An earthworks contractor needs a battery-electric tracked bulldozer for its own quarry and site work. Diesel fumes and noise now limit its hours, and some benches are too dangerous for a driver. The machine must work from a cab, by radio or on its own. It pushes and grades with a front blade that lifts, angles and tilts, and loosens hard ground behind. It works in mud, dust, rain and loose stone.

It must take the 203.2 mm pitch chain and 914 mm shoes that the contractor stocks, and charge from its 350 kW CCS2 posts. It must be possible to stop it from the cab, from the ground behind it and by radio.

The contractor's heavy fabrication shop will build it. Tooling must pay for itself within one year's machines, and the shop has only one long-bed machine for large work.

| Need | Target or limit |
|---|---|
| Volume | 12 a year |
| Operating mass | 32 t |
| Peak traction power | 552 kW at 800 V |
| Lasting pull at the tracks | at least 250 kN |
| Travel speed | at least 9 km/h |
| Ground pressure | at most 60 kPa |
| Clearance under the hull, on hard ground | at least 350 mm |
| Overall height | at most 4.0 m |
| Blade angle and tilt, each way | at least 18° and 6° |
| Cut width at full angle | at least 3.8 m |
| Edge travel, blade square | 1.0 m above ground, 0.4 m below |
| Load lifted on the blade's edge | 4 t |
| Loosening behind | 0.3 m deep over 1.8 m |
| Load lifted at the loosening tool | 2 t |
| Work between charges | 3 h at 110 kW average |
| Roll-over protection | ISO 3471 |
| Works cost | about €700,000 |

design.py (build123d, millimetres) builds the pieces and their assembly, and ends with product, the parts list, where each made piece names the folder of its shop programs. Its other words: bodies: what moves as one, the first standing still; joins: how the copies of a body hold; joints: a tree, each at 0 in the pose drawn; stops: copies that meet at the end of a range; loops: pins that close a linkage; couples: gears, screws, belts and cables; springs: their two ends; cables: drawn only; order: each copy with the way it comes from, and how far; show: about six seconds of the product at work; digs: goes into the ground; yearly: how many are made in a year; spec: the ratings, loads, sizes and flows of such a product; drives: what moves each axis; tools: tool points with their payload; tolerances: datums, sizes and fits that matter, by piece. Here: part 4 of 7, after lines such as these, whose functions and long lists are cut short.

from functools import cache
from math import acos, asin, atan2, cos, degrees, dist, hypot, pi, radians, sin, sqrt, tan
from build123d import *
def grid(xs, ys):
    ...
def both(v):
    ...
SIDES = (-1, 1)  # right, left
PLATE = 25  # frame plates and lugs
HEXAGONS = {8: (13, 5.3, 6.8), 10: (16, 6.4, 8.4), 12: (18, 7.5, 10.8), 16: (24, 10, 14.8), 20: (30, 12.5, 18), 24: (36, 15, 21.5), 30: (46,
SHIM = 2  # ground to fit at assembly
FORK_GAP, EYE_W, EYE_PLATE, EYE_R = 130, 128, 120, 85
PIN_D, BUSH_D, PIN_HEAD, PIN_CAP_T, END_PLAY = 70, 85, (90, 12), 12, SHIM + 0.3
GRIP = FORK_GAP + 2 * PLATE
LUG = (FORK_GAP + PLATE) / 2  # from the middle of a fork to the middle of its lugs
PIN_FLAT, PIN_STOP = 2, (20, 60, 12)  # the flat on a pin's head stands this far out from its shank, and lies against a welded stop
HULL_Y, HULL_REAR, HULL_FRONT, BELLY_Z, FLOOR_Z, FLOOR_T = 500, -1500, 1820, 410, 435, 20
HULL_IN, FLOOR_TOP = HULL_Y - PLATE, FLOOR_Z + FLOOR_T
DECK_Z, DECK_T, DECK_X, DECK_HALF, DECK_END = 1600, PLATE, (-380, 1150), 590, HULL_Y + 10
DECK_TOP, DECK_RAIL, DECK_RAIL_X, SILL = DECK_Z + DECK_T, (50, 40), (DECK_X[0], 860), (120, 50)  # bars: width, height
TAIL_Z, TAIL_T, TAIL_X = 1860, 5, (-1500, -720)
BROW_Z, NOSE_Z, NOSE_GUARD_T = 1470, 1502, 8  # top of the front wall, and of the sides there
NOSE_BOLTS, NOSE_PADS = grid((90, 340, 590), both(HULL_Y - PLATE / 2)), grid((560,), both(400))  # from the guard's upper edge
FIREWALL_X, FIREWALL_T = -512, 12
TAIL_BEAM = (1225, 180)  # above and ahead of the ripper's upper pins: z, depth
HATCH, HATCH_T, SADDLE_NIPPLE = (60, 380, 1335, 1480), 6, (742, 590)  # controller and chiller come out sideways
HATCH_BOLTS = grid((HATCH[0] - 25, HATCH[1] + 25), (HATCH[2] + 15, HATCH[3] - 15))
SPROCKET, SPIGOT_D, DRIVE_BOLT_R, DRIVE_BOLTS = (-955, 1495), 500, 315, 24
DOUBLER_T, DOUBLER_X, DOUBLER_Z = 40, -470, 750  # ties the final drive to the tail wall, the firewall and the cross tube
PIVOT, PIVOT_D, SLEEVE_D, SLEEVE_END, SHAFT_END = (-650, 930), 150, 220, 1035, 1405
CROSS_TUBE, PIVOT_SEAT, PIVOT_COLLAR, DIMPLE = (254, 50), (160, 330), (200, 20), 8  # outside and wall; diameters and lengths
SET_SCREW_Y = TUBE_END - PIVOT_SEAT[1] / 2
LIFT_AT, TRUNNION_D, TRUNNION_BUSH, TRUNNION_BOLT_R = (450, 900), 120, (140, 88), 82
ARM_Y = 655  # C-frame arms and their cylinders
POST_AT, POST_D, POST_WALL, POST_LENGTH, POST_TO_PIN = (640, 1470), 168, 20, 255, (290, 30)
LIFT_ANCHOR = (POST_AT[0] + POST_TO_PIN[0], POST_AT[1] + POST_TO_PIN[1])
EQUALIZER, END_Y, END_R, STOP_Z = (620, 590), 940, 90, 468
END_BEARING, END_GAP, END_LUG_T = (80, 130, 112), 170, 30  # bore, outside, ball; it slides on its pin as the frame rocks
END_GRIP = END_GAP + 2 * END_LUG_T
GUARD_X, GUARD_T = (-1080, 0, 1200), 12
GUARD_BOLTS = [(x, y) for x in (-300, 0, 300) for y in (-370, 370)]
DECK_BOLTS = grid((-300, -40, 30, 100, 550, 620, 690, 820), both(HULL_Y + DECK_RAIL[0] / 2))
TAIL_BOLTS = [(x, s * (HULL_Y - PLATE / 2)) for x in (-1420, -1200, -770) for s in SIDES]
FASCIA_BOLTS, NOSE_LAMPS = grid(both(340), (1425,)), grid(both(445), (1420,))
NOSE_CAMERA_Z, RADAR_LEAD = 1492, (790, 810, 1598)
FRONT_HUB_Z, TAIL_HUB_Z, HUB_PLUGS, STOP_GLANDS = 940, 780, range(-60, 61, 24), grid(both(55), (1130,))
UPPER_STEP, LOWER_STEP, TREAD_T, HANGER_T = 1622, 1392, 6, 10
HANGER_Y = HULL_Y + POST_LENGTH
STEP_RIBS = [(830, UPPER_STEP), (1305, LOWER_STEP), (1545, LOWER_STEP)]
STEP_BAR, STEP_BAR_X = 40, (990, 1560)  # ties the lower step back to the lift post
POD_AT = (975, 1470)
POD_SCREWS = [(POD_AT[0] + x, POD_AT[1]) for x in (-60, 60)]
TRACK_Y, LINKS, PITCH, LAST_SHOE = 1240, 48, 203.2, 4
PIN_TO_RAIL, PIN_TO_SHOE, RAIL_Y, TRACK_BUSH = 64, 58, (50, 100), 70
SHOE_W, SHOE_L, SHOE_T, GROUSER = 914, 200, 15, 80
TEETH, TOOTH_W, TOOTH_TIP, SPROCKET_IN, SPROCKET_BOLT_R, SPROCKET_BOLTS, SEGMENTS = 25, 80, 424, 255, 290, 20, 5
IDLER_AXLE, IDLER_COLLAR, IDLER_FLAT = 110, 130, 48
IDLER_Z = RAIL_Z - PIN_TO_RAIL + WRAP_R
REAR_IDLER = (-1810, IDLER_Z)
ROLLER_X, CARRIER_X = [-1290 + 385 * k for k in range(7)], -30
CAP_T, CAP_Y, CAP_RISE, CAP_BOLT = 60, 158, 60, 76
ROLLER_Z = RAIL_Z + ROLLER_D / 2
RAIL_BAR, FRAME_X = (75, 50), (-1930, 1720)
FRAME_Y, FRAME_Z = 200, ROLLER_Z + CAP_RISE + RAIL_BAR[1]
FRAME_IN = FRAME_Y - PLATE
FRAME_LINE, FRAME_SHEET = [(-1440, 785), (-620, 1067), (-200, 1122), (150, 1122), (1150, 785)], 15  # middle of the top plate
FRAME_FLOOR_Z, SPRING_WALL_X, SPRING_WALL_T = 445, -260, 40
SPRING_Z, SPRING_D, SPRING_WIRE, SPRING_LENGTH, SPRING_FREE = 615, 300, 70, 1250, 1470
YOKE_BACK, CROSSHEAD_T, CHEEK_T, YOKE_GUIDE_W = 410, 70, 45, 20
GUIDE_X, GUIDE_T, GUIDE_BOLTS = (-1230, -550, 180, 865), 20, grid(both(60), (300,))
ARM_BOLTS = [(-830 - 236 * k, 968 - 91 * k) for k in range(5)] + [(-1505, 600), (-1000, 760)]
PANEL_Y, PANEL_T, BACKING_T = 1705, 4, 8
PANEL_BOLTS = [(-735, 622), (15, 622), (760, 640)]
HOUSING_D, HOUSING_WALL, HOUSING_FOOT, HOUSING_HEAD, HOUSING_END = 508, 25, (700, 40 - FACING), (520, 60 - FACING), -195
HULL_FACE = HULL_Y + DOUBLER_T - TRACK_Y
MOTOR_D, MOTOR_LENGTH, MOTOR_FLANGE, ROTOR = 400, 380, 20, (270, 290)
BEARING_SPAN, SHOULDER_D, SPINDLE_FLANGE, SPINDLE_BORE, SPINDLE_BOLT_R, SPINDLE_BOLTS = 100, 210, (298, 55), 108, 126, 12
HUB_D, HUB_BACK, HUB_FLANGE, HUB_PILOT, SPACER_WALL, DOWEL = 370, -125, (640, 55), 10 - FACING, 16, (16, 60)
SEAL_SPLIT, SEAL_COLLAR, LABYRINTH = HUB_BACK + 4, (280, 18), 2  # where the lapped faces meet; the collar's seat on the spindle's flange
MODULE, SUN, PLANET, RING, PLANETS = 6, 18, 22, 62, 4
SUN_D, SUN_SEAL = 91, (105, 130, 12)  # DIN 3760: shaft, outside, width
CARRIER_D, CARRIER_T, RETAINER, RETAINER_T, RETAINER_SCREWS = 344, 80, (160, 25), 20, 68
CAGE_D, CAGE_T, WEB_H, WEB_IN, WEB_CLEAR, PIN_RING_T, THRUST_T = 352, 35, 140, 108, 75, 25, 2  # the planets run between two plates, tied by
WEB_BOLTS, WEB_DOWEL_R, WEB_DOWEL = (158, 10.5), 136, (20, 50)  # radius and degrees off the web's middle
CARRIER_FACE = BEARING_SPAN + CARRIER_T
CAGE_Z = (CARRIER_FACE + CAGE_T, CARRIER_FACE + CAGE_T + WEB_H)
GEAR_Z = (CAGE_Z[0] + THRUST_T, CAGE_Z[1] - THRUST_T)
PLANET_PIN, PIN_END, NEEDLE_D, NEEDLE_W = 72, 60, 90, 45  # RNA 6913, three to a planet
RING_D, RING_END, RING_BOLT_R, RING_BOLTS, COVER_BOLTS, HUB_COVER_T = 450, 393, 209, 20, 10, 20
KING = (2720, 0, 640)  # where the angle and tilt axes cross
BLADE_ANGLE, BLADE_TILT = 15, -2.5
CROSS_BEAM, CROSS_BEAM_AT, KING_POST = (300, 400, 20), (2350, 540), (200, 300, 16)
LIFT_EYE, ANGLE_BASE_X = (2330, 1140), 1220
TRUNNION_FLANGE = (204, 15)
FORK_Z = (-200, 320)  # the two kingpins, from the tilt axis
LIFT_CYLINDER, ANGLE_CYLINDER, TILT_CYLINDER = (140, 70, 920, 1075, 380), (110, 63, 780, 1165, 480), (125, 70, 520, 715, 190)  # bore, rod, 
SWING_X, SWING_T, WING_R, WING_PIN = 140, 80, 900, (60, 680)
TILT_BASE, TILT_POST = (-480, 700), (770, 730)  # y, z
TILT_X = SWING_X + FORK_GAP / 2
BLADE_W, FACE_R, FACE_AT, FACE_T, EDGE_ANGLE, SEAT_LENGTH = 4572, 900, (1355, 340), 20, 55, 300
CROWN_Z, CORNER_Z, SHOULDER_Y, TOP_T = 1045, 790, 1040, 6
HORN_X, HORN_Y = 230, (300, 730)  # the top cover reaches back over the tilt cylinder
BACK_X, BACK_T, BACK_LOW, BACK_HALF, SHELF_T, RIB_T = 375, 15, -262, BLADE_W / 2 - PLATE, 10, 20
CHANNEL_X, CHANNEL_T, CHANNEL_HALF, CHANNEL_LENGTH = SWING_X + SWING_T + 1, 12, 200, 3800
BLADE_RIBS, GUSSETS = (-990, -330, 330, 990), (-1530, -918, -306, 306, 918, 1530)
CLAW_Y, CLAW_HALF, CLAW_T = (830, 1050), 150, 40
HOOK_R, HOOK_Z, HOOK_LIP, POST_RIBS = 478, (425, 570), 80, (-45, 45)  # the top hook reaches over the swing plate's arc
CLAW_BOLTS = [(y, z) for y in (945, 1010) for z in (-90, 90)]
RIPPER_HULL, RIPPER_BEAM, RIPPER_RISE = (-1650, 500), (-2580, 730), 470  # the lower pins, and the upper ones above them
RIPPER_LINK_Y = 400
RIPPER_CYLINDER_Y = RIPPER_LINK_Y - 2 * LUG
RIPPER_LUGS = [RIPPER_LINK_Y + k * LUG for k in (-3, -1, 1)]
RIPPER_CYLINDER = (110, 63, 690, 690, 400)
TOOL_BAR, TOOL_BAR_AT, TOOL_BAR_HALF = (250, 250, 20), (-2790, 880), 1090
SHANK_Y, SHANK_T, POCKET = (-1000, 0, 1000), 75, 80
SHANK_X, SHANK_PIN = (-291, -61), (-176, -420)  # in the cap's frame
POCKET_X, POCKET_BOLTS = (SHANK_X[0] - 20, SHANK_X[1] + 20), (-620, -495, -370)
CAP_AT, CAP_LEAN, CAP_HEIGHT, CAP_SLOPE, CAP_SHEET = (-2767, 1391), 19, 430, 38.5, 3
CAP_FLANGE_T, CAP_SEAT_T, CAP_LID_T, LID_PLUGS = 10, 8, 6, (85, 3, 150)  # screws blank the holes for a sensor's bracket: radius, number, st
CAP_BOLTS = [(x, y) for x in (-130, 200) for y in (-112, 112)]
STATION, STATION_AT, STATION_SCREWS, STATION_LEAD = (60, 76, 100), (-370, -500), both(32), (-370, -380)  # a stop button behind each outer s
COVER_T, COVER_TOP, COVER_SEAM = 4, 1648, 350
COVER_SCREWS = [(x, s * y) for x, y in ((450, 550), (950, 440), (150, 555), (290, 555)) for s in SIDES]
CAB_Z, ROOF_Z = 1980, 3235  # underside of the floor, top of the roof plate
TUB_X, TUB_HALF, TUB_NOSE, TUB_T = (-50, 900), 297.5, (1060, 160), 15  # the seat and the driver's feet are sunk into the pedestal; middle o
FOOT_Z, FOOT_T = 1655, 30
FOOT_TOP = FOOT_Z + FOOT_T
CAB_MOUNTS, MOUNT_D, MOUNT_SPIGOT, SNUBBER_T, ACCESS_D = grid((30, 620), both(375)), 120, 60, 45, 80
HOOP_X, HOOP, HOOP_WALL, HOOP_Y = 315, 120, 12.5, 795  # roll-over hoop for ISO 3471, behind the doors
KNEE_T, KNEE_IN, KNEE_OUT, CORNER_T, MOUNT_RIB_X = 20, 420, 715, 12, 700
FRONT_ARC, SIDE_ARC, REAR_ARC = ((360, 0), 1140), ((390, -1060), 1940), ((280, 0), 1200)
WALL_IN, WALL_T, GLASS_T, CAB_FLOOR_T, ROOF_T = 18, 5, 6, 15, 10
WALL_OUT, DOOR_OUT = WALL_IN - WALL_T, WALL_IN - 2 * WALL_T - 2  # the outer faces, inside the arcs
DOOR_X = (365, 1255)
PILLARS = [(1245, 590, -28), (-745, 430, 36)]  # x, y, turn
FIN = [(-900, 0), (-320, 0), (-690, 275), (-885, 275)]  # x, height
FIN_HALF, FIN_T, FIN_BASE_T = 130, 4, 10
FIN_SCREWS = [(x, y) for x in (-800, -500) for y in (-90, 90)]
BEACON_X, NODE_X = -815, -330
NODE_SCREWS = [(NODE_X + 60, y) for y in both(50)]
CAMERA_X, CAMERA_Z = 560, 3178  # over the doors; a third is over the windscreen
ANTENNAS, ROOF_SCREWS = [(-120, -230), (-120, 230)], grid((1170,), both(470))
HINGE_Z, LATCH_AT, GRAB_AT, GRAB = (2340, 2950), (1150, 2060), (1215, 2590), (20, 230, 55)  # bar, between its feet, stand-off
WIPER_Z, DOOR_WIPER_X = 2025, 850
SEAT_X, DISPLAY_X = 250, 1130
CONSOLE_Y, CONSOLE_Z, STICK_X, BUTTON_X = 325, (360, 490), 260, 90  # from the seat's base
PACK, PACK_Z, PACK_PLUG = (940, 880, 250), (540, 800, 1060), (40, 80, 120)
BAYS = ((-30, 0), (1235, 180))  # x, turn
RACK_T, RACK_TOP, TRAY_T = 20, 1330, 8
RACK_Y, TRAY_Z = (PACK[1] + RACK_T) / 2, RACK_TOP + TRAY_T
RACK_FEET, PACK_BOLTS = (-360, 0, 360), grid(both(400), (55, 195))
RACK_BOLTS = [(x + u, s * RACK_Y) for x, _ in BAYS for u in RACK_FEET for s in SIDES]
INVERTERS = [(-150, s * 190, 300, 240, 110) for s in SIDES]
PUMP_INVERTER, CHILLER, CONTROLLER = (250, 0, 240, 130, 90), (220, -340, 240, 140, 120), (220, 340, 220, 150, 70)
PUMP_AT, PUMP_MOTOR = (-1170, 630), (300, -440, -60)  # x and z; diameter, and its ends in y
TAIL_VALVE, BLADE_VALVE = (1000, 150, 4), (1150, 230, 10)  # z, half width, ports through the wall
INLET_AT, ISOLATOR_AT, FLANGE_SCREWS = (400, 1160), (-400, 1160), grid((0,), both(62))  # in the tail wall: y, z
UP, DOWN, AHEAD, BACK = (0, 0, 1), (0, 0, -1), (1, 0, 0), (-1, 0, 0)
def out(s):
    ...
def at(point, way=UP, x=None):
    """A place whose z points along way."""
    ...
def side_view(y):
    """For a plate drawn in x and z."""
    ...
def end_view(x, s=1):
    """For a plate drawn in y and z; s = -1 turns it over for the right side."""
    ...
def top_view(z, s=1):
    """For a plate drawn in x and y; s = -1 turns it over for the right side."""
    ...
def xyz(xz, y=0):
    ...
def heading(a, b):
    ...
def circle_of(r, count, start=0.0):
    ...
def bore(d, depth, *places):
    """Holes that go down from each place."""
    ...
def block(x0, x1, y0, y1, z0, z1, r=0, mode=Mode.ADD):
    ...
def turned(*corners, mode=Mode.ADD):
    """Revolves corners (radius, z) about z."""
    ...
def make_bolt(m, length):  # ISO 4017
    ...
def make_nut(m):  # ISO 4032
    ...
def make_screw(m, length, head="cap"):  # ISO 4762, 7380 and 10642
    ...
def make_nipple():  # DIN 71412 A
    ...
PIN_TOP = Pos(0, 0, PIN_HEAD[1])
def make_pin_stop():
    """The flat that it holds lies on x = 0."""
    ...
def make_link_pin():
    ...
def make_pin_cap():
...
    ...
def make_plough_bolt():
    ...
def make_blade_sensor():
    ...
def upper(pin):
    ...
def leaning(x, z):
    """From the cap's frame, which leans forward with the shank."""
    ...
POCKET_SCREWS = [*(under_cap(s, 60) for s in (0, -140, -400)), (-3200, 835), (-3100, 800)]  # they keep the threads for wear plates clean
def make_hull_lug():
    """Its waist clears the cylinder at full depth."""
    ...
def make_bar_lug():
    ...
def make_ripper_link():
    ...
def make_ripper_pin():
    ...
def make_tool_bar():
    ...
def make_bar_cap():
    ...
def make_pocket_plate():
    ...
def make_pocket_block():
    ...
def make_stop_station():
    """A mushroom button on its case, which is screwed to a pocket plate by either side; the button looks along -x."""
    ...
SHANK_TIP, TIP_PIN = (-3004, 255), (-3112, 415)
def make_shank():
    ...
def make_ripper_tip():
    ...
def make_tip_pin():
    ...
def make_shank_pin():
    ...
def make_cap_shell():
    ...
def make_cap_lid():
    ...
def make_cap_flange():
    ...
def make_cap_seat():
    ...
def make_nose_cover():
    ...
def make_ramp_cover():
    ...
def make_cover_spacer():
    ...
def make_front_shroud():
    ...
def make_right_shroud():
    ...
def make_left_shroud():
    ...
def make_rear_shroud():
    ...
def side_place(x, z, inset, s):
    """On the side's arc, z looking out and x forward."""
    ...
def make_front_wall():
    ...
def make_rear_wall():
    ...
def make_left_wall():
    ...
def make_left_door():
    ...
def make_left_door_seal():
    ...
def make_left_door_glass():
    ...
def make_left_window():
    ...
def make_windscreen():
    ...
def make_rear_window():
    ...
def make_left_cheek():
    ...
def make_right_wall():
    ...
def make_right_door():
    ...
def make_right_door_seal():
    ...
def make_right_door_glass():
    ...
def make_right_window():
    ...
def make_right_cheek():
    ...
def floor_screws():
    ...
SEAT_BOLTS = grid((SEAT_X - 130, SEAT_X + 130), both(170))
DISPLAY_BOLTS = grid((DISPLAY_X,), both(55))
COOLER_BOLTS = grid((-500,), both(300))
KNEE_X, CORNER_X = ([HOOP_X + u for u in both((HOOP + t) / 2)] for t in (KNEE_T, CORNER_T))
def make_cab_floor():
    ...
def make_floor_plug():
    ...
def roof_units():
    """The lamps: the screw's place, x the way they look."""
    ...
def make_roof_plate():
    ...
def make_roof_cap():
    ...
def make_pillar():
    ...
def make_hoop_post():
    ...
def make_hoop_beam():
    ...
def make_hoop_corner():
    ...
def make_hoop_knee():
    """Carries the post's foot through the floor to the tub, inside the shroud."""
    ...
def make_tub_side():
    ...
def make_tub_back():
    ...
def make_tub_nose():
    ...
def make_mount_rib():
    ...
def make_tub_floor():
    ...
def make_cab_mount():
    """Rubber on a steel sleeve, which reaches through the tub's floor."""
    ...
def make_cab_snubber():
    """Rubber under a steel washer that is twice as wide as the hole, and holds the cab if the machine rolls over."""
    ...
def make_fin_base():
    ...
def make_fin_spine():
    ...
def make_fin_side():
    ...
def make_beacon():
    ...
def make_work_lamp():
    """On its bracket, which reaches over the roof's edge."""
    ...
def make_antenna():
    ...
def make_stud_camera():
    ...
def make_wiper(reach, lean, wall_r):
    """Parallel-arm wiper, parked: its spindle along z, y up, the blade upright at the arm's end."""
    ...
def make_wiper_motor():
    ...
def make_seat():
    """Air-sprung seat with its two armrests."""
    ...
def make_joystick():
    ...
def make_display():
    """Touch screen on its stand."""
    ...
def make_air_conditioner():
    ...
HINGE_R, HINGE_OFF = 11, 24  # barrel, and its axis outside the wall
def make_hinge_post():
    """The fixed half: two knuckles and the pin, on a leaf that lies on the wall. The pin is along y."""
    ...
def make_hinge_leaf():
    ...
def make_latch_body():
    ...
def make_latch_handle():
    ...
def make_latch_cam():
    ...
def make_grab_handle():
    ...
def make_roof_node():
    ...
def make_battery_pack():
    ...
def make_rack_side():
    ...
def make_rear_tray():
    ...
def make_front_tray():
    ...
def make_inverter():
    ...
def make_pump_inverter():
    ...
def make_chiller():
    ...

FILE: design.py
def make_reset_button():
    with BuildPart() as p:
        turned((0, -13), (11, -13), (11, 0), (15, 0), (15, 11), (11, 11), (11, 13), (0, 13))
    return p.part


def make_stop_contacts():
    with BuildPart() as p:
        block(-15, 15, -19, 19, -42, 0, 3)
        bore(22, 10, Pos())
    return p.part


# ---------------------------------------------------------------- where the copies go
def point(place, p=(0, 0, 0)):
    return tuple((place * Pos(p)).position)


def along(place, way=UP):
    return tuple(Vector(point(place, way)) - place.position)


def cylinder_places(base, eye, axis):
    """Barrel and rod between two pins."""
    way = tuple((Vector(eye) - Vector(base)).normalized())
    return at(base, axis, way), at(eye, axis, way)


UNDER_CAP = Pos(0, 0, -END_PLAY / 2)


def pinned(forks, grip):
    """Pins, caps and bolts for forks, each a place in the middle of the fork with z toward the pin's head."""
    caps = [f * at((0, 0, -grip / 2 - END_PLAY), DOWN) for f in forks]
    return [f * Pos(0, 0, grip / 2) for f in forks], caps, [c * Pos(0, 0, PIN_CAP_T) for c in caps]


def stops_for(pins, d):
    return [pin * Pos(-d / 2 - PIN_FLAT, 0, 0) for pin in pins]


SADDLE = at((EQUALIZER[0], 0, EQUALIZER[1]), AHEAD)
GUARD_PLACES = [at((x + u, y, FLOOR_Z - GUARD_T), DOWN) for x in GUARD_X for u, y in GUARD_BOLTS]

def on_track(s, v=0):
    """For a plate v outboard of the middle of that side's chain."""
    return side_view(s * (TRACK_Y + v))


def axle(s, xz, v=0):
    return at(xyz(xz, s * (TRACK_Y + v)), out(s))


SHOE_PLACES = [on_track(s) * link * Plane((-SHOE_L / 2, PIN_TO_SHOE, 0), x_dir=UP, z_dir=out(1)).location for s in SIDES for link in LINK_PLACES]
ROLLER_AT = [(x, ROLLER_Z) for x in ROLLER_X] + [CARRIER]
ROLLERS = [axle(s, c) for s in SIDES for c in ROLLER_AT]
ROLLER_SHAFTS = [on_track(s) * Pos(c) * Rot(0, 0, 180 * (c is CARRIER)) for s in SIDES for c in ROLLER_AT]
IDLERS = [axle(s, c) for s in SIDES for c in (REAR_IDLER, FRONT_IDLER)]
IDLER_PINS, IDLER_CAPS, IDLER_BOLTS = pinned(IDLERS, 2 * FRAME_Y)
IDLER_AXLES = [place * Rot(0, 0, turn) for place, turn in zip(IDLERS, (180, 0) * 2)]  # the flats go in first
BAR_ENDS = [at((EQUALIZER[0], s * END_Y, EQUALIZER[1]), AHEAD, UP) for s in SIDES]
END_PINS, END_CAPS, END_BOLTS = pinned(BAR_ENDS, END_GRIP)
SHAFT_CAPS = [at(xyz(PIVOT, s * SHAFT_END), out(s)) for s in SIDES]


def from_both_ends(place, half):
    return [place * at((0, 0, -half)), place * at((0, 0, half), DOWN)]

DRIVES = [at(xyz(SPROCKET, s * TRACK_Y), out(s), UP) for s in SIDES]
GEAR_MID = sum(GEAR_Z) / 2
SEAL_HALVES = [d * at((0, 0, SEAL_SPLIT), way) for d in DRIVES for way in (DOWN, UP)]  # standing, turning
PLANET_TURNS = [a + 180 - (0.5 - a * SUN / 360) * 360 / PLANET for a in range(0, 360, 360 // PLANETS)]


def in_drives(points, z, way=UP):
    return [d * at((*c, z), way) for d in DRIVES for c in points]

SWING = Pos(KING) * Rot(0, 0, BLADE_ANGLE)
BLADE = SWING * Rot(BLADE_TILT, 0, 0)
POST_RIB_PLACES = [BLADE * at((BACK_X + BACK_T, sum(BLADE_RIBS[-2:]) / 2, TILT_POST[1] + rise + PLATE / 2), DOWN, out(-1)) for rise in POST_RIBS]
CLAW_X = CHANNEL_X - SWING_T - SHIM
TILT_EYE = (TILT_POST[0] - POST_TO_PIN[0], TILT_POST[1] - POST_TO_PIN[1])
LIFT_ENDS = [(xyz(LIFT_EYE, s * ARM_Y), xyz(LIFT_ANCHOR, s * ARM_Y)) for s in SIDES]  # barrel's pin, rod's pin
ANGLE_ENDS = [((ANGLE_BASE_X, s * ARM_Y, ANGLE_Z), point(SWING, (WING_PIN[0], s * WING_PIN[1], FORK_Z[1]))) for s in SIDES]
TILT_ENDS = (point(SWING, (TILT_X, *TILT_BASE)), point(BLADE, (TILT_X, *TILT_EYE)))
TILT_AXIS = along(SWING, AHEAD)
LIFT_UNITS = [cylinder_places(*ends, out(-1)) for ends in LIFT_ENDS]
ANGLE_UNITS = [cylinder_places(*ends, (0, 0, -s)) for ends, s in zip(ANGLE_ENDS, SIDES)]
TILT_UNIT = cylinder_places(*TILT_ENDS, TILT_AXIS)
KINGPINS = [Pos(KING) * Pos(0, 0, z) for z in FORK_Z]

KING_FORKS = [pin * Rot(0, 0, BLADE_ANGLE + 90) for pin in KINGPINS]  # their stops lie aside, out of the trunnion's way
FORKS = [SADDLE, *(at(end, out(s)) for ends, s in zip(LIFT_ENDS, SIDES) for end in ends), *(Pos(end) for ends in ANGLE_ENDS for end in ends), *KING_FORKS, *(at(end, along(SWING, BACK), UP) for end in TILT_ENDS)]
LINK_PINS, LINK_CAPS, LINK_BOLTS = pinned(FORKS, GRIP)
STOPPED = [n for n in range(len(FORKS)) if n not in (2, 4)]  # the step hangers hold the other two
TRUNNIONS = [*(at(xyz(LIFT_AT, s * (ARM_Y + GRIP / 2)), out(s)) for s in SIDES), SWING * at((SWING_X, 0, 0), BACK)]
TRUNNION_BUSHES = [*(at(xyz(LIFT_AT, s * HULL_IN), out(s)) for s in SIDES), *(BLADE * at((CHANNEL_X + x, 0, 0), AHEAD) for x in (0, TRUNNION_BUSH[1] + 10))]

RIPPER_PINS = [RIPPER_HULL, upper(RIPPER_HULL), RIPPER_BEAM, upper(RIPPER_BEAM)]
RIPPER_SHAFTS, RIPPER_CAPS, RIPPER_BOLTS = pinned([at(xyz(c, s * RIPPER_LUGS[1]), out(s)) for s in SIDES for c in RIPPER_PINS], GRIP + 2 * LUG)
RIPPER_LINKS = [side_view(s * RIPPER_LINK_Y) * Pos((RIPPER_HULL[0] + RIPPER_BEAM[0]) / 2, (RIPPER_HULL[1] + RIPPER_BEAM[1]) / 2 + z) * Rot(0, 0, heading(RIPPER_BEAM, RIPPER_HULL)) for s in SIDES for z in (0, RIPPER_RISE)]
RIPPER_ENDS = [(xyz(upper(RIPPER_HULL), s * RIPPER_CYLINDER_Y), xyz(RIPPER_BEAM, s * RIPPER_CYLINDER_Y)) for s in SIDES]
RIPPER_UNITS = [cylinder_places(*ends, out(1)) for ends in RIPPER_ENDS]
SHANK_PINS, SHANK_CAPS, SHANK_BOLTS = pinned([at(xyz(leaning(*SHANK_PIN), y), out(1 if y > 0 else -1)) for y in SHANK_Y], POCKET + 2 * PLATE)
CAPS = [Pos(xyz(CAP_AT, y)) * Rot(0, CAP_LEAN, 0) for y in SHANK_Y]
CAP_RIMS = [cap * Rot(0, -CAP_SLOPE, 0) for cap in CAPS]
STATIONS = [(cap * Pos(STATION_AT[0], s * (POCKET - STATION[1]) / 2, STATION_AT[1]), s) for cap, s in zip(CAPS[::2], SIDES)]

CAB_TOP = ROOF_Z + COVER_T
CAB_DECK = CAB_Z + CAB_FLOOR_T
FRONT_WIPER = at((FRONT_ARC[0][0] + FRONT_ARC[1] - WALL_OUT, 0, WIPER_Z), AHEAD)
CAB_CAMERAS = [at((FRONT_ARC[0][0] + FRONT_ARC[1] - WALL_OUT, 0, CAMERA_Z), AHEAD), *(side_place(CAMERA_X, CAMERA_Z, WALL_OUT, s) for s in SIDES)]
DOOR_WIPERS = [side_place(DOOR_WIPER_X, WIPER_Z + 45, DOOR_OUT, s) for s in SIDES]
LATCHES = [side_place(*LATCH_AT, DOOR_OUT, s) for s in SIDES]
WIPER_MOTORS = [w * at((0, 0, -WALL_T - 0.15), DOWN) for w in (FRONT_WIPER, *DOOR_WIPERS)]
HINGES = [side_place(DOOR_X[0] - 6, z, WALL_OUT, s) * Pos(0, 0, HINGE_OFF) for s in SIDES for z in HINGE_Z]

BAY_PLACES = [Pos(x, 0, 0) * Rot(0, 0, turn) for x, turn in BAYS]
PACK_PLACES = [bay * Pos(0, 0, z) for bay in BAY_PLACES for z in PACK_Z]
TAIL_IN, FRONT_IN = HULL_REAR + PLATE, HULL_FRONT - FLOOR_T
VALVES = [(at((TAIL_IN, 0, TAIL_VALVE[0]), AHEAD), TAIL_VALVE, PLATE), (at((FRONT_IN, 0, BLADE_VALVE[0]), BACK, out(-1)), BLADE_VALVE, FLOOR_T)]
PUMP = Pos(xyz(PUMP_AT))
CAB_STOP, CAB_RESET = ((SEAT_X + BUTTON_X, y, FOOT_TOP + CONSOLE_Z[1]) for y in both(CONSOLE_Y))
INLET, ISOLATOR = (at((HULL_REAR, *c), BACK) for c in (INLET_AT, ISOLATOR_AT))
SENSOR_HUBS = [at((HULL_FRONT, 0, FRONT_HUB_Z), AHEAD), at((HULL_REAR, 0, TAIL_HUB_Z), BACK)]


def on_tray(unit):
    return Pos(*unit[:2], TRAY_Z)


if __name__ == "__main__":
    assembly = Compound(children=[
        make_hull_floor(),  # Hull floor-1
        *[side_view(s * (HULL_Y - PLATE / 2)) * make_hull_side() for s in SIDES],  # Hull side
        *[side_view(s * (HULL_Y + DOUBLER_T / 2)) * make_doubler() for s in SIDES],  # Doubler
        *[Pos(0, s * (HULL_Y + DECK_RAIL[0] / 2), DECK_Z) * make_deck_rail() for s in SIDES],  # Deck rail
        end_view(HULL_REAR + PLATE / 2) * make_tail_wall(),  # Tail wall-1
        *[end_view(EQUALIZER[0] + s * LUG) * make_saddle_wall() for s in SIDES],  # Saddle wall
        end_view(FIREWALL_X) * make_firewall(),  # Firewall-1
        Pos(0, 0, TAIL_BEAM[0]) * make_tail_beam(),  # Tail beam-1
        at(xyz(PIVOT), out(1)) * make_cross_tube(),  # Cross tube-1
        *[side_view(s * (HULL_Y + HATCH_T / 2)) * make_service_cover() for s in SIDES],  # Service cover
        *[at(xyz(c, s * (HULL_Y + HATCH_T)), out(s)) * make_bolt(12, 25) for s in SIDES for c in HATCH_BOLTS],  # Service bolt
        *[at(xyz(c, s * y), out(s)) * make_nipple() for c, y in ((SADDLE_NIPPLE, HULL_Y), (PIVOT, SHAFT_END)) for s in SIDES],  # Hull nipple
        *[at(xyz(PIVOT), out(s)) * make_pivot_shaft() for s in SIDES],  # Pivot shaft
        *[at((PIVOT[0] - PIVOT_SEAT[0] / 2 + DIMPLE - 60, s * SET_SCREW_Y, PIVOT[1]), BACK) * make_bolt(20, 60) for s in SIDES],  # Pivot set screw
        *[at(xyz(LIFT_AT, s * HULL_IN), out(s)) * make_lift_boss() for s in SIDES],  # Lift boss
        *[at(xyz(POST_AT, s * HULL_Y), out(s)) * make_post() for s in SIDES],  # Post
        *[side_view(s * ARM_Y + k * LUG) * Pos(POST_AT) * make_post_lug() for s in SIDES for k in (-s, s)],  # Post lug
        *[side_view(s * (HANGER_Y - HANGER_T / 2)) * make_step_hanger() for s in SIDES],  # Step hanger
        *[top_view(UPPER_STEP - TREAD_T / 2, s) * make_upper_tread() for s in SIDES],  # Upper tread
        *[top_view(LOWER_STEP - TREAD_T / 2, s) * make_lower_tread() for s in SIDES],  # Lower tread
        *[Pos(0, 0, z - TREAD_T) * end_view(x, s) * make_step_rib() for s in SIDES for x, z in STEP_RIBS],  # Step rib
        *[Pos(STEP_BAR_X[0] + STEP_BAR / 2, s * (HANGER_Y + STEP_BAR / 2), 0) * make_step_post() for s in SIDES],  # Step post
        *[Pos(0, s * (HANGER_Y + STEP_BAR / 2), LOWER_STEP) * make_step_rail() for s in SIDES],  # Step rail
        *[Pos(POD_AT[0], s * POD_AT[1], UPPER_STEP - TREAD_T) * make_side_radar() for s in SIDES],  # Side radar
        *[Pos(x, s * y, UPPER_STEP) * make_screw(8, 16, "button") for s in SIDES for x, y in POD_SCREWS],  # Radar screw
        end_view(EQUALIZER[0]) * make_equalizer_bar(),  # Equalizer bar-1
        *[place * make_end_bearing_outer() for place in BAR_ENDS],  # End bearing outer ring
        *[place * make_end_bearing_inner() for place in BAR_ENDS],  # End bearing inner ring
        *[place * make_end_pin() for place in END_PINS],  # End pin
        *[place * PIN_TOP * make_nipple() for place in END_PINS],  # End nipple
        *[place * UNDER_CAP * make_idler_shim() for place in END_CAPS],  # End shim
        *[place * make_pin_cap() for place in END_CAPS],  # End cap
        *[place * make_bolt(20, 40) for place in END_BOLTS],  # End bolt
        *[place * make_pin_stop() for place in stops_for(END_PINS, END_BEARING[0])],  # End pin stop
        *[Pos(x, 0, FLOOR_Z) * make_belly_guard() for x in GUARD_X],  # Belly guard
        *[place * make_bolt(16, 30) for place in GUARD_PLACES],  # Guard bolt
        Pos(0, 0, DECK_Z) * make_deck(),  # Deck-1
        *[Pos(x, 0, DECK_Z) * make_deck_sill() for x, _ in CAB_MOUNTS[::2]],  # Deck sill
        *[Pos(*c, DECK_TOP) * make_bolt(20, 60) for c in DECK_BOLTS],  # Deck bolt
        NOSE_TOP * make_nose_guard(),  # Nose guard-1
        *[NOSE_TOP * Pos(*c, NOSE_GUARD_T) * make_bolt(12, 25) for c in NOSE_BOLTS],  # Nose bolt
        *[NOSE_TOP * Pos(*c, NOSE_GUARD_T) * make_nose_pad() for c in NOSE_PADS],  # Nose pad
        Pos(0, 0, TAIL_Z) * make_tail_deck(),  # Tail deck-1
        *[Pos(*c, TAIL_Z + TAIL_T) * make_bolt(12, 25) for c in TAIL_BOLTS],  # Tail bolt
        *[at((HULL_REAR, *c), BACK) * make_gland() for c in STOP_GLANDS],  # Cable gland
        *[place * make_sensor_hub() for place in SENSOR_HUBS],  # Sensor hub
        make_fascia(),  # Fascia-1
        *[at((HULL_FRONT + 6, *c), AHEAD) * make_bolt(12, 25) for c in FASCIA_BOLTS],  # Fascia bolt
        at((HULL_FRONT + 6, 0, NOSE_CAMERA_Z), AHEAD) * make_stud_camera(),  # Stud camera-1
        *[at((HULL_FRONT + 6, *c), AHEAD) * make_nose_lamp() for c in NOSE_LAMPS],  # Nose lamp
        *[on_track(s, v) * make_frame_side() for s in SIDES for v in both(FRAME_Y - PLATE / 2)],  # Frame side
        *[Pos(0, s * (TRACK_Y + k * (FRAME_Y - RAIL_BAR[0] / 2)), 0) * top_view(FRAME_Z - RAIL_BAR[1] / 2, s * k) * make_frame_rail() for s in SIDES for k in SIDES],  # Frame rail
        *[Pos(0, s * TRACK_Y, FRAME_FLOOR_Z) * make_frame_floor() for s in SIDES],  # Frame floor
        *[on_track(s) * make_frame_top() for s in SIDES],  # Frame top
        *[Pos(0, s * TRACK_Y, 0) * end_view(FRAME_LINE[0][0] + 17) * make_frame_end() for s in SIDES],  # Frame end
        *[Pos(0, s * TRACK_Y, 0) * end_view(SPRING_WALL_X - SPRING_WALL_T / 2) * make_spring_wall() for s in SIDES],  # Spring wall
        *[Pos(0, s * (TRACK_Y + v), 2 * IDLER_Z - FRAME_Z) * make_yoke_guide() for s in SIDES for v in both(FRAME_IN - YOKE_GUIDE_W / 2)],  # Yoke guide
        *[Pos(0, s * END_Y, EQUALIZER[1]) * end_view(EQUALIZER[0] + u, s) * make_end_lug() for s in SIDES for u in both((END_GAP + END_LUG_T) / 2)],  # End lug
        *[axle(s, PIVOT) * make_pivot_boss() for s in SIDES],  # Pivot boss
        *[axle(s, PIVOT, (FRAME_Y + PIVOT_BOSS[1]) / 2) * make_pivot_collar() for s in SIDES],  # Pivot collar
        *[axle(s, PIVOT, v) * make_pivot_bush() for s in SIDES for v in (PIVOT_BOSS[0], PIVOT_BOSS[1] - PIVOT_BUSH[1])],  # Pivot bush
        *[place * make_shaft_cap() for place in SHAFT_CAPS],  # Shaft cap
        *[place * Pos(*c, 20) * make_bolt(20, 50) for place in SHAFT_CAPS for c in SHAFT_CIRCLE],  # Shaft bolt
        *[on_track(s, FRAME_Y + GUIDE_T / 2) * Pos(x, 0) * make_guide_hanger() for s in SIDES for x in GUIDE_X],  # Guide hanger
        *[on_track(s, FRAME_Y + 1.5 * GUIDE_T) * Pos(x, 0) * make_chain_guide() for s in SIDES for x in GUIDE_X],  # Chain guide
        *[axle(s, (x + u, z), FRAME_Y + 2 * GUIDE_T) * make_bolt(20, 40) for s in SIDES for x in GUIDE_X for u, z in GUIDE_BOLTS],  # Guide bolt
        *[on_track(s, k * (CAP_Y - 4)) * Pos(CARRIER[0], CARRIER[1] - CAP_RISE) * Rot(0, 90 + 90 * s * k, 0) * make_carrier_post() for s in SIDES for k in SIDES],  # Carrier post
        *[axle(s, c, FRAME_Y) * make_panel_post() for s in SIDES for c in PANEL_BOLTS],  # Panel post
        *[on_track(s, FRAME_Y + PLATE / 2) * make_idler_arm() for s in SIDES],  # Idler arm
        *[axle(s, c, FRAME_Y + PLATE) * make_bolt(24, 50) for s in SIDES for c in ARM_BOLTS],  # Arm bolt
        *[side_view(s * (PANEL_Y - BACKING_T / 2)) * make_panel_backing() for s in SIDES],  # Panel backing
        *[side_view(s * (PANEL_Y + PANEL_T / 2)) * make_side_panel() for s in SIDES],  # Side panel
        *[at(xyz(c, s * (PANEL_Y + PANEL_T)), out(s)) * make_bolt(20, 40) for s in SIDES for c in PANEL_BOLTS],  # Panel bolt
        *[place * make_roller() for place in ROLLERS],  # Roller
        *[place * make_roller_shaft() for place in ROLLER_SHAFTS],  # Roller shaft
        *[place * at((x, 15, z), out(-1)) * make_bolt(20, 80) for place in ROLLER_SHAFTS for x, z in grid(both(CAP_BOLT), both(CAP_Y))],  # Roller bolt
        *[place * make_idler() for place in IDLERS],  # Idler
        *[place * make_idler_axle() for place in IDLER_AXLES],  # Idler axle
        *[place * Pos(-IDLER_FLAT, 0, CHEEK_IN - PIN_STOP[2]) * make_pin_stop() for place in IDLER_AXLES],  # Idler stop
        *[axle(s, REAR_IDLER, v) * make_idler_spacer() for s in SIDES for v in both((FRAME_IN + CHEEK_IN) / 2)],  # Idler spacer
        *[place * make_idler_pin() for place in IDLER_PINS],  # Idler pin
        *[place * UNDER_CAP * make_idler_shim() for place in IDLER_CAPS],  # Idler shim
        *[place * make_pin_cap() for place in IDLER_CAPS],  # Idler cap
        *[place * make_bolt(20, 40) for place in IDLER_BOLTS],  # Idler bolt
        *[on_track(s, v) * Pos(FRONT_IDLER) * make_yoke_cheek() for s in SIDES for v in both(CHEEK_IN + CHEEK_T / 2)],  # Yoke cheek
        *[Pos(0, s * TRACK_Y, SPRING_Z) * end_view(FRONT_IDLER_X - YOKE_BACK + CROSSHEAD_T / 2) * make_crosshead() for s in SIDES],  # Crosshead
        *[at((SPRING_WALL_X, s * TRACK_Y, SPRING_Z), AHEAD) * make_adjuster() for s in SIDES],  # Track adjuster
        *[at((SPRING_WALL_X - SPRING_WALL_T, s * TRACK_Y, SPRING_Z), AHEAD) * make_spring_nut() for s in SIDES],  # Spring nut
        *[at((FRONT_IDLER_X - YOKE_BACK + CROSSHEAD_T, s * TRACK_Y, SPRING_Z), AHEAD) * make_bolt(24, 100) for s in SIDES],  # Adjuster bolt
        *[at((SPRING_WALL_X, s * TRACK_Y, SPRING_Z), AHEAD) * make_recoil_spring() for s in SIDES],  # Recoil spring
        *[on_track(s) * make_chain() for s in SIDES],  # Track chain
        *[place * make_shoe() for place in SHOE_PLACES],  # Shoe
        *[on_track(s) * place * Pos(0, 0, SHOE_T) * make_bolt(20, 45) for s in SIDES for place in CHAIN_NUTS],  # Shoe bolt
        *[d * Pos(0, 0, HULL_FACE) * make_housing_foot() for d in DRIVES],  # Housing foot
        *[d * Pos(0, 0, HULL_FACE + HOUSING_FOOT[1]) * make_housing_tube() for d in DRIVES],  # Housing tube
        *[d * Pos(0, 0, HOUSING_END) * make_housing_head() for d in DRIVES],  # Housing head
        *[place * make_bolt(24, 70) for place in in_drives(DRIVE_CIRCLE, HULL_FACE + HOUSING_FOOT[1])],  # Housing bolt
        *[d * make_spindle() for d in DRIVES],  # Spindle
        *[place * make_screw(20, 90) for place in in_drives(SPINDLE_CIRCLE, HOUSING_END - HOUSING_HEAD[1], DOWN)],  # Spindle screw
        *[place * make_dowel() for place in in_drives(SPINDLE_DOWELS, HOUSING_END - DOWEL[1] / 2)],  # Spindle dowel
        *[d * Pos(0, 0, SPINDLE_START + SUN_SEAL[2] / 2) * make_sun_seal() for d in DRIVES],  # Sun seal
        *[d * Pos(0, 0, SPINDLE_END) * make_bearing_shim() for d in DRIVES],  # Bearing shim
        *[end * make_hub_cone() for d in DRIVES for end in from_both_ends(d, BEARING_SPAN)],  # Hub bearing inner ring
        *[end * make_hub_cup() for d in DRIVES for end in from_both_ends(d, BEARING_SPAN)],  # Hub bearing outer ring
        *[place * make_seal_collar() for place in SEAL_HALVES[::2]],  # Seal collar
        *[place * make_seal_carrier() for place in SEAL_HALVES[1::2]],  # Seal carrier
        *[place * make_seal_ring() for place in SEAL_HALVES],  # Face seal ring
        *[place * make_seal_toric() for place in SEAL_HALVES],  # Face seal toric
        *[d * make_hub_barrel() for d in DRIVES],  # Hub barrel
        *[d * Pos(0, 0, TOOTH_W / 2) * make_hub_flange() for d in DRIVES],  # Hub flange
        *[d * make_cup_spacer() for d in DRIVES],  # Cup spacer
        *[d * place * Pos(0, 0, -DOWEL[1]) * make_dowel() for d in DRIVES for place in SPACER_DOWELS],  # Spacer dowel
        *[place * make_dowel() for place in in_drives(RING_DOWELS, HUB_FACE - DOWEL[1] / 2)],  # Ring dowel
        *[d * Rot(0, 0, turn) * make_sprocket_segment() for d in DRIVES for turn in SEGMENT_TURNS],  # Sprocket segment
        *[place * make_bolt(20, 90) for place in in_drives(SPROCKET_CIRCLE, HUB_FACE)],  # Sprocket bolt
        *[d * Pos(0, 0, BEARING_SPAN) * make_planet_carrier() for d in DRIVES],  # Planet carrier
        *[d * Pos(0, 0, CARRIER_FACE) * make_cage_plate() for d in DRIVES],  # Cage plate
        *[d * Pos(0, 0, CAGE_Z[0]) * Rot(0, 0, a - WEB_TURNS[0]) * make_cage_web() for d in DRIVES for a in WEB_TURNS],  # Cage web
        *[d * Pos(0, 0, CARRIER_FACE) * make_carrier_retainer() for d in DRIVES],  # Carrier retainer
        *[place * make_screw(12, 40, "sunk") for place in in_drives(RETAINER_CIRCLE, CARRIER_FACE + RETAINER_T)],  # Retainer screw
        *[place * make_planet_pin() for place in in_drives(PLANET_CIRCLE, 0)],  # Planet pin
        *[place * Pos(0, 0, z) * make_thrust_washer() for place in in_drives(PLANET_CIRCLE, GEAR_MID) for z in both((WEB_H - THRUST_T) / 2)],  # Thrust washer
        *[place * Pos(0, 0, k * NEEDLE_W) * make_needle_bearing() for place in in_drives(PLANET_CIRCLE, GEAR_MID) for k in (-1, 0, 1)],  # Needle bearing
        *[place * Rot(0, 0, turn) * make_planet() for place, turn in zip(in_drives(PLANET_CIRCLE, GEAR_MID), PLANET_TURNS * 2)],  # Planet gear
        *[d * Pos(0, 0, CAGE_Z[1]) * make_pin_ring() for d in DRIVES],  # Pin ring
        *[place * make_dowel(*WEB_DOWEL) for place in in_drives(CAGE_DOWELS, CAGE_Z[1] - WEB_DOWEL[1] / 2)],  # Cage dowel
        *[place * make_bolt(16, 50) for place in in_drives(CAGE_BOLTS, CAGE_Z[1] + PIN_RING_T)],  # Cage bolt
        *[d * make_sun_shaft() for d in DRIVES],  # Sun shaft
        *[d * make_ring_gear() for d in DRIVES],  # Ring gear
        *[place * make_screw(16, 90) for place in in_drives(RING_CIRCLE, TOOTH_W / 2 - HUB_PILOT, DOWN)],  # Ring screw
        *[d * Pos(0, 0, RING_END) * make_hub_cover() for d in DRIVES],  # Hub cover
        *[place * make_screw(12, 40, "sunk") for place in in_drives(COVER_CIRCLE, RING_END + HUB_COVER_T)],  # Hub screw
        *[place * make_oil_plug() for place in in_drives(OIL_PLUGS, RING_END + HUB_COVER_T)],  # Oil plug
        *[d * make_reducer_case() for d in DRIVES],  # Reducer case
        *[d * make_reducer_output() for d in DRIVES],  # Reducer output
        *[d * make_reducer_input() for d in DRIVES],  # Reducer input
        *[d * make_motor_stator() for d in DRIVES],  # Traction motor stator
        *[d * make_motor_rotor() for d in DRIVES],  # Traction motor rotor
        *[place * make_screw(16, 70) for place in in_drives(MOTOR_CIRCLE, MOTOR_FACE - MOTOR_FLANGE, DOWN)],  # Motor screw
        *[side_view(s * (ARM_Y + k * LUG)) * make_arm_plate() for s in SIDES for k in SIDES],  # Arm plate
        *[side_view(s * ARM_Y) * make_arm_top() for s in SIDES],  # Arm top
        *[side_view(s * ARM_Y) * make_arm_bottom() for s in SIDES],  # Arm bottom
        *[place * make_arm_boss() for place in TRUNNIONS[:2]],  # Arm boss
        side_view(0) * Pos(CROSS_BEAM_AT) * make_cross_beam(),  # Cross beam-1
        *[side_view(s * (ARM_Y + GRIP / 2 - 15)) * Pos(CROSS_BEAM_AT) * make_beam_cap() for s in SIDES],  # Beam cap
        Pos(CROSS_BEAM_AT[0], 0, BEAM_TOP) * make_king_post(),  # King post-1
        KINGPINS[0] * make_lower_tongue(),  # Lower tongue-1
        KINGPINS[1] * make_upper_tongue(),  # Upper tongue-1
        *[Pos(ANGLE_BASE_X, s * ARM_Y, ANGLE_Z + k * LUG) * make_angle_lug() for s in SIDES for k in SIDES],  # Angle lug
        *[place * Pos(0, 0, -EYE_W / 2) * make_link_bush() for place in (SADDLE, *KINGPINS)],  # Link bush
        *[place * make_trunnion() for place in TRUNNIONS],  # Trunnion
        *[place * make_trunnion_flange() for place in TRUNNIONS],  # Trunnion flange
        *[place * Pos(*c, TRUNNION_FLANGE[1]) * make_bolt(16, 35) for place in TRUNNIONS for c in TRUNNION_CIRCLE],  # Trunnion bolt
        *[place * TRUNNION_TOP * make_nipple() for place in TRUNNIONS],  # Trunnion nipple
        *[place * make_trunnion_bush() for place in TRUNNION_BUSHES],  # Trunnion bush
        *[place * make_link_pin() for place in LINK_PINS],  # Link pin
        *[place * PIN_TOP * make_nipple() for place in LINK_PINS],  # Link nipple
        *[place * UNDER_CAP * make_link_shim() for place in LINK_CAPS],  # Link shim
        *[place * make_pin_cap() for place in LINK_CAPS],  # Link cap
        *[place * make_bolt(20, 40) for place in LINK_BOLTS],  # Link bolt
        *[place * make_pin_stop() for place in stops_for([LINK_PINS[n] for n in STOPPED], PIN_D)],  # Link stop
        *[barrel * make_barrel(*LIFT_CYLINDER) for barrel, _ in LIFT_UNITS],  # Lift barrel
        *[ram * make_ram(*LIFT_CYLINDER) for _, ram in LIFT_UNITS],  # Lift rod
        *[barrel * make_barrel(*ANGLE_CYLINDER) for barrel, _ in ANGLE_UNITS],  # Angle barrel
        *[ram * make_ram(*ANGLE_CYLINDER) for _, ram in ANGLE_UNITS],  # Angle rod
        TILT_UNIT[0] * make_barrel(*TILT_CYLINDER),  # Tilt barrel-1
        TILT_UNIT[1] * make_ram(*TILT_CYLINDER),  # Tilt rod-1
        SWING * end_view(SWING_X) * make_swing_plate(),  # Swing plate-1

        *[SWING * Pos(0, 0, FORK_Z[1] + k * LUG) * make_swing_rib() for k in SIDES],  # Swing rib
        *[SWING * Pos(0, 0, FORK_Z[0] + k * LUG) * make_swing_lug() for k in SIDES],  # Swing lug
        *[SWING * end_view(TILT_X + k * LUG) * Pos(TILT_BASE) * make_tilt_lug() for k in SIDES],  # Tilt lug
        SWING * end_view(SWING_X + SWING_T) * Pos(TILT_BASE) * make_tilt_packer(),  # Tilt packer-1
        BLADE * side_view(0) * make_blade_face(),  # Blade face-1
        BLADE * make_blade_back(),  # Blade back-1
        *[BLADE * side_view(y) * make_blade_rib() for y in BLADE_RIBS],  # Blade rib
        *[BLADE * Pos(0, s * (BACK_HALF + TOWER_HALF) / 2, CORNER_Z - SHELF_T) * make_blade_shelf() for s in SIDES],  # Blade shelf
        *[BLADE * side_view(s * (HORN_Y[1] - 15)) * make_horn_gusset() for s in SIDES],  # Horn gusset
        *[BLADE * side_view(s * (BLADE_W - PLATE) / 2) * make_blade_end() for s in SIDES],  # Blade end
        *[BLADE * side_view(s * (BLADE_W / 2 + 3)) * make_heel_plate() for s in SIDES],  # Heel plate
        *[BLADE * side_view(y) * make_edge_gusset() for y in GUSSETS],  # Edge gusset
        BLADE * end_view(0) * make_blade_top(),  # Blade top-1
        BLADE * make_blade_channel(),  # Blade channel-1
        BLADE * at((CHANNEL_X, 0, 0), AHEAD) * make_tilt_boss(),  # Tilt boss-1
        BLADE * at((BACK_X, *TILT_POST), BACK) * make_post(),  # Post-3
        *[BLADE * end_view(TILT_X + k * LUG) * Pos(TILT_POST) * Rot(0, 0, 180) * make_post_lug() for k in SIDES],  # Post lug
        *[BLADE * end_view(CHANNEL_X - SWING_T / 2, s) * make_claw_block() for s in SIDES],  # Claw block
        *[BLADE * end_view(CLAW_X + SHIM / 2, s) * make_claw_shim() for s in SIDES],  # Claw shim
        *[BLADE * end_view(CLAW_X - CLAW_T / 2, s) * make_claw() for s in SIDES],  # Claw
        *[BLADE * at((CLAW_X - CLAW_T, s * y, z), BACK) * make_bolt(24, 80) for s in SIDES for y, z in CLAW_BOLTS],  # Claw bolt
        BLADE * side_view(0) * make_top_hook(),  # Top hook-1
        *[BLADE * side_view(y) * make_hook_rib() for y in both((EYE_PLATE - RIB_T) / 2)],  # Hook rib
        POST_RIB_PLACES[0] * make_lower_post_rib(),  # Lower post rib-1
        POST_RIB_PLACES[1] * make_upper_post_rib(),  # Upper post rib-1
        *[BLADE * seat_place(y, 0) * make_cutting_edge() for y in EDGE_Y],  # Cutting edge
        *[BLADE * seat_place(y, 0) * make_end_bit() for y in both(BIT_Y)],  # End bit
        *[BLADE * seat_place(y, s, -PLATE) * make_plough_bolt() for y, s in PLOUGH_BOLTS],  # Plough bolt
        *[BLADE * seat_place(y, s, FACE_T + HEXAGONS[20][2]) * make_nut(20) for y, s in PLOUGH_BOLTS],  # Plough nut
        BLADE * at((BACK_X, *SENSOR_AT), BACK) * make_blade_sensor(),  # Blade sensor-1
        *[BLADE * at((BACK_X - 6, *c), BACK) * make_bolt(8, 20) for c in SENSOR_SCREWS],  # Sensor bolt
        *[side_view(s * y) * make_hull_lug() for s in SIDES for y in RIPPER_LUGS],  # Hull lug
        *[place * make_ripper_link() for place in RIPPER_LINKS],  # Ripper link
        *[place * Pos(x, 0, -EYE_W / 2) * make_link_bush() for place in RIPPER_LINKS for x in both(dist(RIPPER_HULL, RIPPER_BEAM) / 2)],  # Link bush
        *[place * make_ripper_pin() for place in RIPPER_SHAFTS],  # Ripper pin
        *[place * PIN_TOP * make_nipple() for place in RIPPER_SHAFTS],  # Ripper nipple
        *[place * UNDER_CAP * make_link_shim() for place in RIPPER_CAPS + SHANK_CAPS],  # Ripper shim
        *[place * make_pin_cap() for place in RIPPER_CAPS + SHANK_CAPS],  # Ripper pin cap
        *[place * make_bolt(20, 40) for place in RIPPER_BOLTS + SHANK_BOLTS],  # Ripper bolt
        *[place * make_pin_stop() for place in stops_for(RIPPER_SHAFTS, PIN_D)],  # Ripper stop
        *[barrel * make_barrel(*RIPPER_CYLINDER) for barrel, _ in RIPPER_UNITS],  # Ripper barrel
        *[ram * make_ram(*RIPPER_CYLINDER) for _, ram in RIPPER_UNITS],  # Ripper rod
        side_view(0) * Pos(TOOL_BAR_AT) * make_tool_bar(),  # Tool bar-1
        *[side_view(s * (TOOL_BAR_HALF - 12)) * Pos(TOOL_BAR_AT) * make_bar_cap() for s in SIDES],  # Bar cap
        *[side_view(s * y) * make_bar_lug() for s in SIDES for y in RIPPER_LUGS],  # Bar lug
        *[side_view(y + k * (POCKET + PLATE) / 2) * make_pocket_plate() for y in SHANK_Y for k in SIDES],  # Pocket plate
        *[cap * side_view(0) * Pos(x, 0) * make_pocket_block() for cap in CAPS for x in POCKET_X],  # Pocket block
        *[cap * at((x, s * (POCKET / 2 + PLATE), z), out(s)) * make_bolt(16, 55) for s in SIDES for cap in CAPS for x, z in grid(POCKET_X, POCKET_BOLTS)],  # Pocket bolt
        *[at(xyz(c, y + s * (POCKET / 2 + PLATE)), out(s)) * make_screw(10, 20, "button") for s in SIDES for y in SHANK_Y for c in POCKET_SCREWS],  # Pocket screw
        *[rim * Pos(0, 0, -CAP_FLANGE_T) * make_cap_seat() for rim in CAP_RIMS],  # Cap seat
        *[side_view(y) * make_shank() for y in SHANK_Y],  # Shank
        *[place * make_shank_pin() for place in SHANK_PINS],  # Shank pin
        *[side_view(y) * make_ripper_tip() for y in SHANK_Y],  # Ripper tip
        *[side_view(y) * Pos(TIP_PIN) * make_tip_pin() for y in SHANK_Y],  # Tip pin
        *[rim * make_cap_flange() for rim in CAP_RIMS],  # Cap flange
        *[cap * make_cap_shell() for cap in CAPS],  # Cap shell
        *[cap * Pos(0, 0, CAP_HEIGHT) * make_cap_lid() for cap in CAPS],  # Cap lid
        *[cap * Pos(*c, CAP_HEIGHT + CAP_LID_T) * make_screw(8, 10, "button") for cap in CAPS for c in circle_of(*LID_PLUGS)],  # Cap screw
        *[rim * at((*c, -CAP_FLANGE_T - CAP_SEAT_T), DOWN) * make_bolt(10, 20) for rim in CAP_RIMS for c in CAP_BOLTS],  # Cap bolt
        *[place * make_stop_station() for place, _ in STATIONS],  # Stop station
        *[place * at((0, s * (STATION[1] / 2 + PLATE), z), out(s)) * make_screw(8, 35) for place, s in STATIONS for z in STATION_SCREWS],  # Station screw
        make_nose_cover(),  # Nose cover-1
        make_ramp_cover(),  # Ramp cover-1
        *[Pos(*c, DECK_TOP) * make_cover_spacer() for c in COVER_SCREWS],  # Cover spacer
        *[Pos(*c, COVER_TOP) * make_screw(10, 45, "button") for c in COVER_SCREWS],  # Cover screw
        Pos(COVER_SEAM + 1, 0, 0) * make_front_shroud(),  # Front shroud-1
        Pos(COVER_SEAM + 1, 0, 0) * make_right_shroud(),  # Right shroud-1
        Pos(COVER_SEAM + 1, 0, 0) * make_left_shroud(),  # Left shroud-1
        Pos(COVER_SEAM - 1, 0, 0) * Rot(0, 0, 180) * make_rear_shroud(),  # Rear shroud-1
        *[at((*c, CAB_Z - COVER_T), DOWN) * make_screw(8, 16, "button") for c in floor_screws()],  # Shroud screw
        *[Pos(*c, DECK_TOP) * make_cab_mount() for c in CAB_MOUNTS],  # Cab mount
        *[Pos(*c, FOOT_TOP) * make_cab_snubber() for c in CAB_MOUNTS],  # Cab snubber
        *[Pos(*c, FOOT_TOP + SNUBBER_T) * make_bolt(30, 180) for c in CAB_MOUNTS],  # Cab bolt
        *[Pos(*c, CAB_DECK) * make_floor_plug() for c in CAB_MOUNTS],  # Floor plug
        Pos(0, 0, FOOT_Z) * make_tub_floor(),  # Tub floor-1
        *[side_view(s * TUB_HALF) * make_tub_side() for s in SIDES],  # Tub side
        end_view(TUB_X[0]) * make_tub_back(),  # Tub back-1
        make_tub_nose(),  # Tub nose-1
        *[end_view(MOUNT_RIB_X, s) * make_mount_rib() for s in SIDES],  # Mount rib
        *[end_view(x, s) * make_hoop_knee() for s in SIDES for x in KNEE_X],  # Hoop knee
        *[Pos(HOOP_X, s * HOOP_Y, CAB_DECK) * make_hoop_post() for s in SIDES],  # Hoop post
        side_view(0) * Pos(HOOP_X, ROOF_Z - ROOF_T - HOOP / 2) * make_hoop_beam(),  # Hoop beam-1
        *[end_view(x, s) * make_hoop_corner() for s in SIDES for x in CORNER_X],  # Hoop corner
        Pos(0, 0, CAB_Z) * make_cab_floor(),  # Cab floor-1
        *[Pos(x, s * y, CAB_DECK) * Rot(0, 0, s * a) * make_pillar() for x, y, a in PILLARS for s in SIDES],  # Pillar
        Pos(0, 0, ROOF_Z) * make_roof_plate(),  # Roof plate-1
        make_front_wall(),  # Front wall-1
        make_rear_wall(),  # Rear wall-1
        make_right_wall(),  # Right wall-1
        make_left_wall(),  # Left wall-1
        make_windscreen(),  # Windscreen-1
        make_rear_window(),  # Rear window-1
        make_right_window(),  # Right window-1
        make_left_window(),  # Left window-1
        make_right_cheek(),  # Right cheek-1
        make_left_cheek(),  # Left cheek-1
        make_right_door(),  # Right door-1
        make_left_door(),  # Left door-1
        make_right_door_seal(),  # Right door seal-1
        make_left_door_seal(),  # Left door seal-1
        *[place * make_latch_body() for place in LATCHES],  # Door latch body
        *[place * make_latch_handle() for place in LATCHES],  # Door latch handle
        *[place * make_latch_cam() for place in LATCHES],  # Door latch cam
        *[side_place(*GRAB_AT, DOOR_OUT, s) * make_grab_handle() for s in SIDES],  # Grab handle
        make_right_door_glass(),  # Right door glass-1
        make_left_door_glass(),  # Left door glass-1
        *[h * make_hinge_post() for h in HINGES],  # Door hinge post
        *[h * make_hinge_leaf() for h in HINGES],  # Door hinge leaf
        Pos(0, 0, CAB_TOP) * make_roof_cap(),  # Roof cap-1
        Pos(0, 0, CAB_TOP) * make_fin_base(),  # Fin base-1
        Pos(0, 0, CAB_TOP) * side_view(0) * make_fin_spine(),  # Fin spine-1
        *[Pos(0, 0, CAB_TOP) * side_view(s * (FIN_HALF - FIN_T / 2)) * make_fin_side() for s in SIDES],  # Fin side
        *[at((*c, ROOF_Z - ROOF_T), DOWN) * make_bolt(10, 25) for c in FIN_SCREWS],  # Fin bolt
        Pos(BEACON_X, 0, CAB_TOP + FIN[3][1] + FIN_T / 2) * make_beacon(),  # Beacon-1
        at((FIN[3][0] - FIN_T / 2, 0, CAB_TOP + 170), BACK) * make_stud_camera(),  # Stud camera-2
        *[place * make_stud_camera() for place in CAB_CAMERAS],  # Stud camera
        *[u * make_work_lamp() for u in roof_units()],  # Work lamp
        *[u * Pos(0, 0, 6) * make_bolt(10, 20) for u in roof_units()],  # Roof bolt
        *[Pos(*c, CAB_TOP) * make_screw(10, 20, "button") for c in ROOF_SCREWS],  # Roof screw
        *[Pos(*c, CAB_TOP) * make_antenna() for c in ANTENNAS],  # Satellite antenna
        FRONT_WIPER * make_wiper(680, 138, FRONT_ARC[1]),  # Front wiper-1
        DOOR_WIPERS[0] * make_wiper(620, 131, SIDE_ARC[1]),  # Right wiper-1
        DOOR_WIPERS[1] * make_wiper(620, -131, SIDE_ARC[1]),  # Left wiper-1
        *[place * make_wiper_motor() for place in WIPER_MOTORS],  # Wiper motor
        Pos(NODE_X, 0, ROOF_Z - ROOF_T) * make_roof_node(),  # Roof node-1
        *[Pos(*c, CAB_TOP) * make_screw(10, 25, "button") for c in NODE_SCREWS],  # Node screw
        Pos(SEAT_X, 0, FOOT_TOP) * make_seat(),  # Seat-1
        *[Pos(SEAT_X + STICK_X, s * CONSOLE_Y, FOOT_TOP + CONSOLE_Z[1]) * make_joystick() for s in SIDES],  # Joystick
        Pos(DISPLAY_X, 0, CAB_DECK) * make_display(),  # Display-1
        Pos(COOLER_BOLTS[0][0], 0, CAB_DECK) * make_air_conditioner(),  # Air conditioner-1
        *[Pos(*c, z + 10) * make_bolt(12, 25) for bolts, z in ((SEAT_BOLTS, FOOT_TOP), (DISPLAY_BOLTS + COOLER_BOLTS, CAB_DECK)) for c in bolts],  # Floor bolt
        *[place * make_battery_pack() for place in PACK_PLACES],  # Battery pack
        *[Pos(x, 0, 0) * side_view(s * RACK_Y) * make_rack_side() for x, _ in BAYS for s in SIDES],  # Rack side
        *[pack * at((x, s * (RACK_Y + RACK_T / 2), z), out(s)) * make_bolt(12, 40) for pack in PACK_PLACES for s in SIDES for x, z in PACK_BOLTS],  # Pack bolt
        *[at((*c, FLOOR_Z), DOWN) * make_bolt(12, 40) for c in RACK_BOLTS],  # Rack bolt
        Pos(0, 0, RACK_TOP) * make_rear_tray(),  # Rear tray-1
        Pos(0, 0, RACK_TOP) * make_front_tray(),  # Front tray-1
        *[Pos(*c, TRAY_Z) * make_bolt(12, 25) for c in RACK_BOLTS],  # Tray bolt
        *[on_tray(unit) * make_inverter() for unit in INVERTERS],  # Traction inverter
        on_tray(PUMP_INVERTER) * make_pump_inverter(),  # Pump inverter-1
        on_tray(CHILLER) * make_chiller(),  # Battery chiller-1
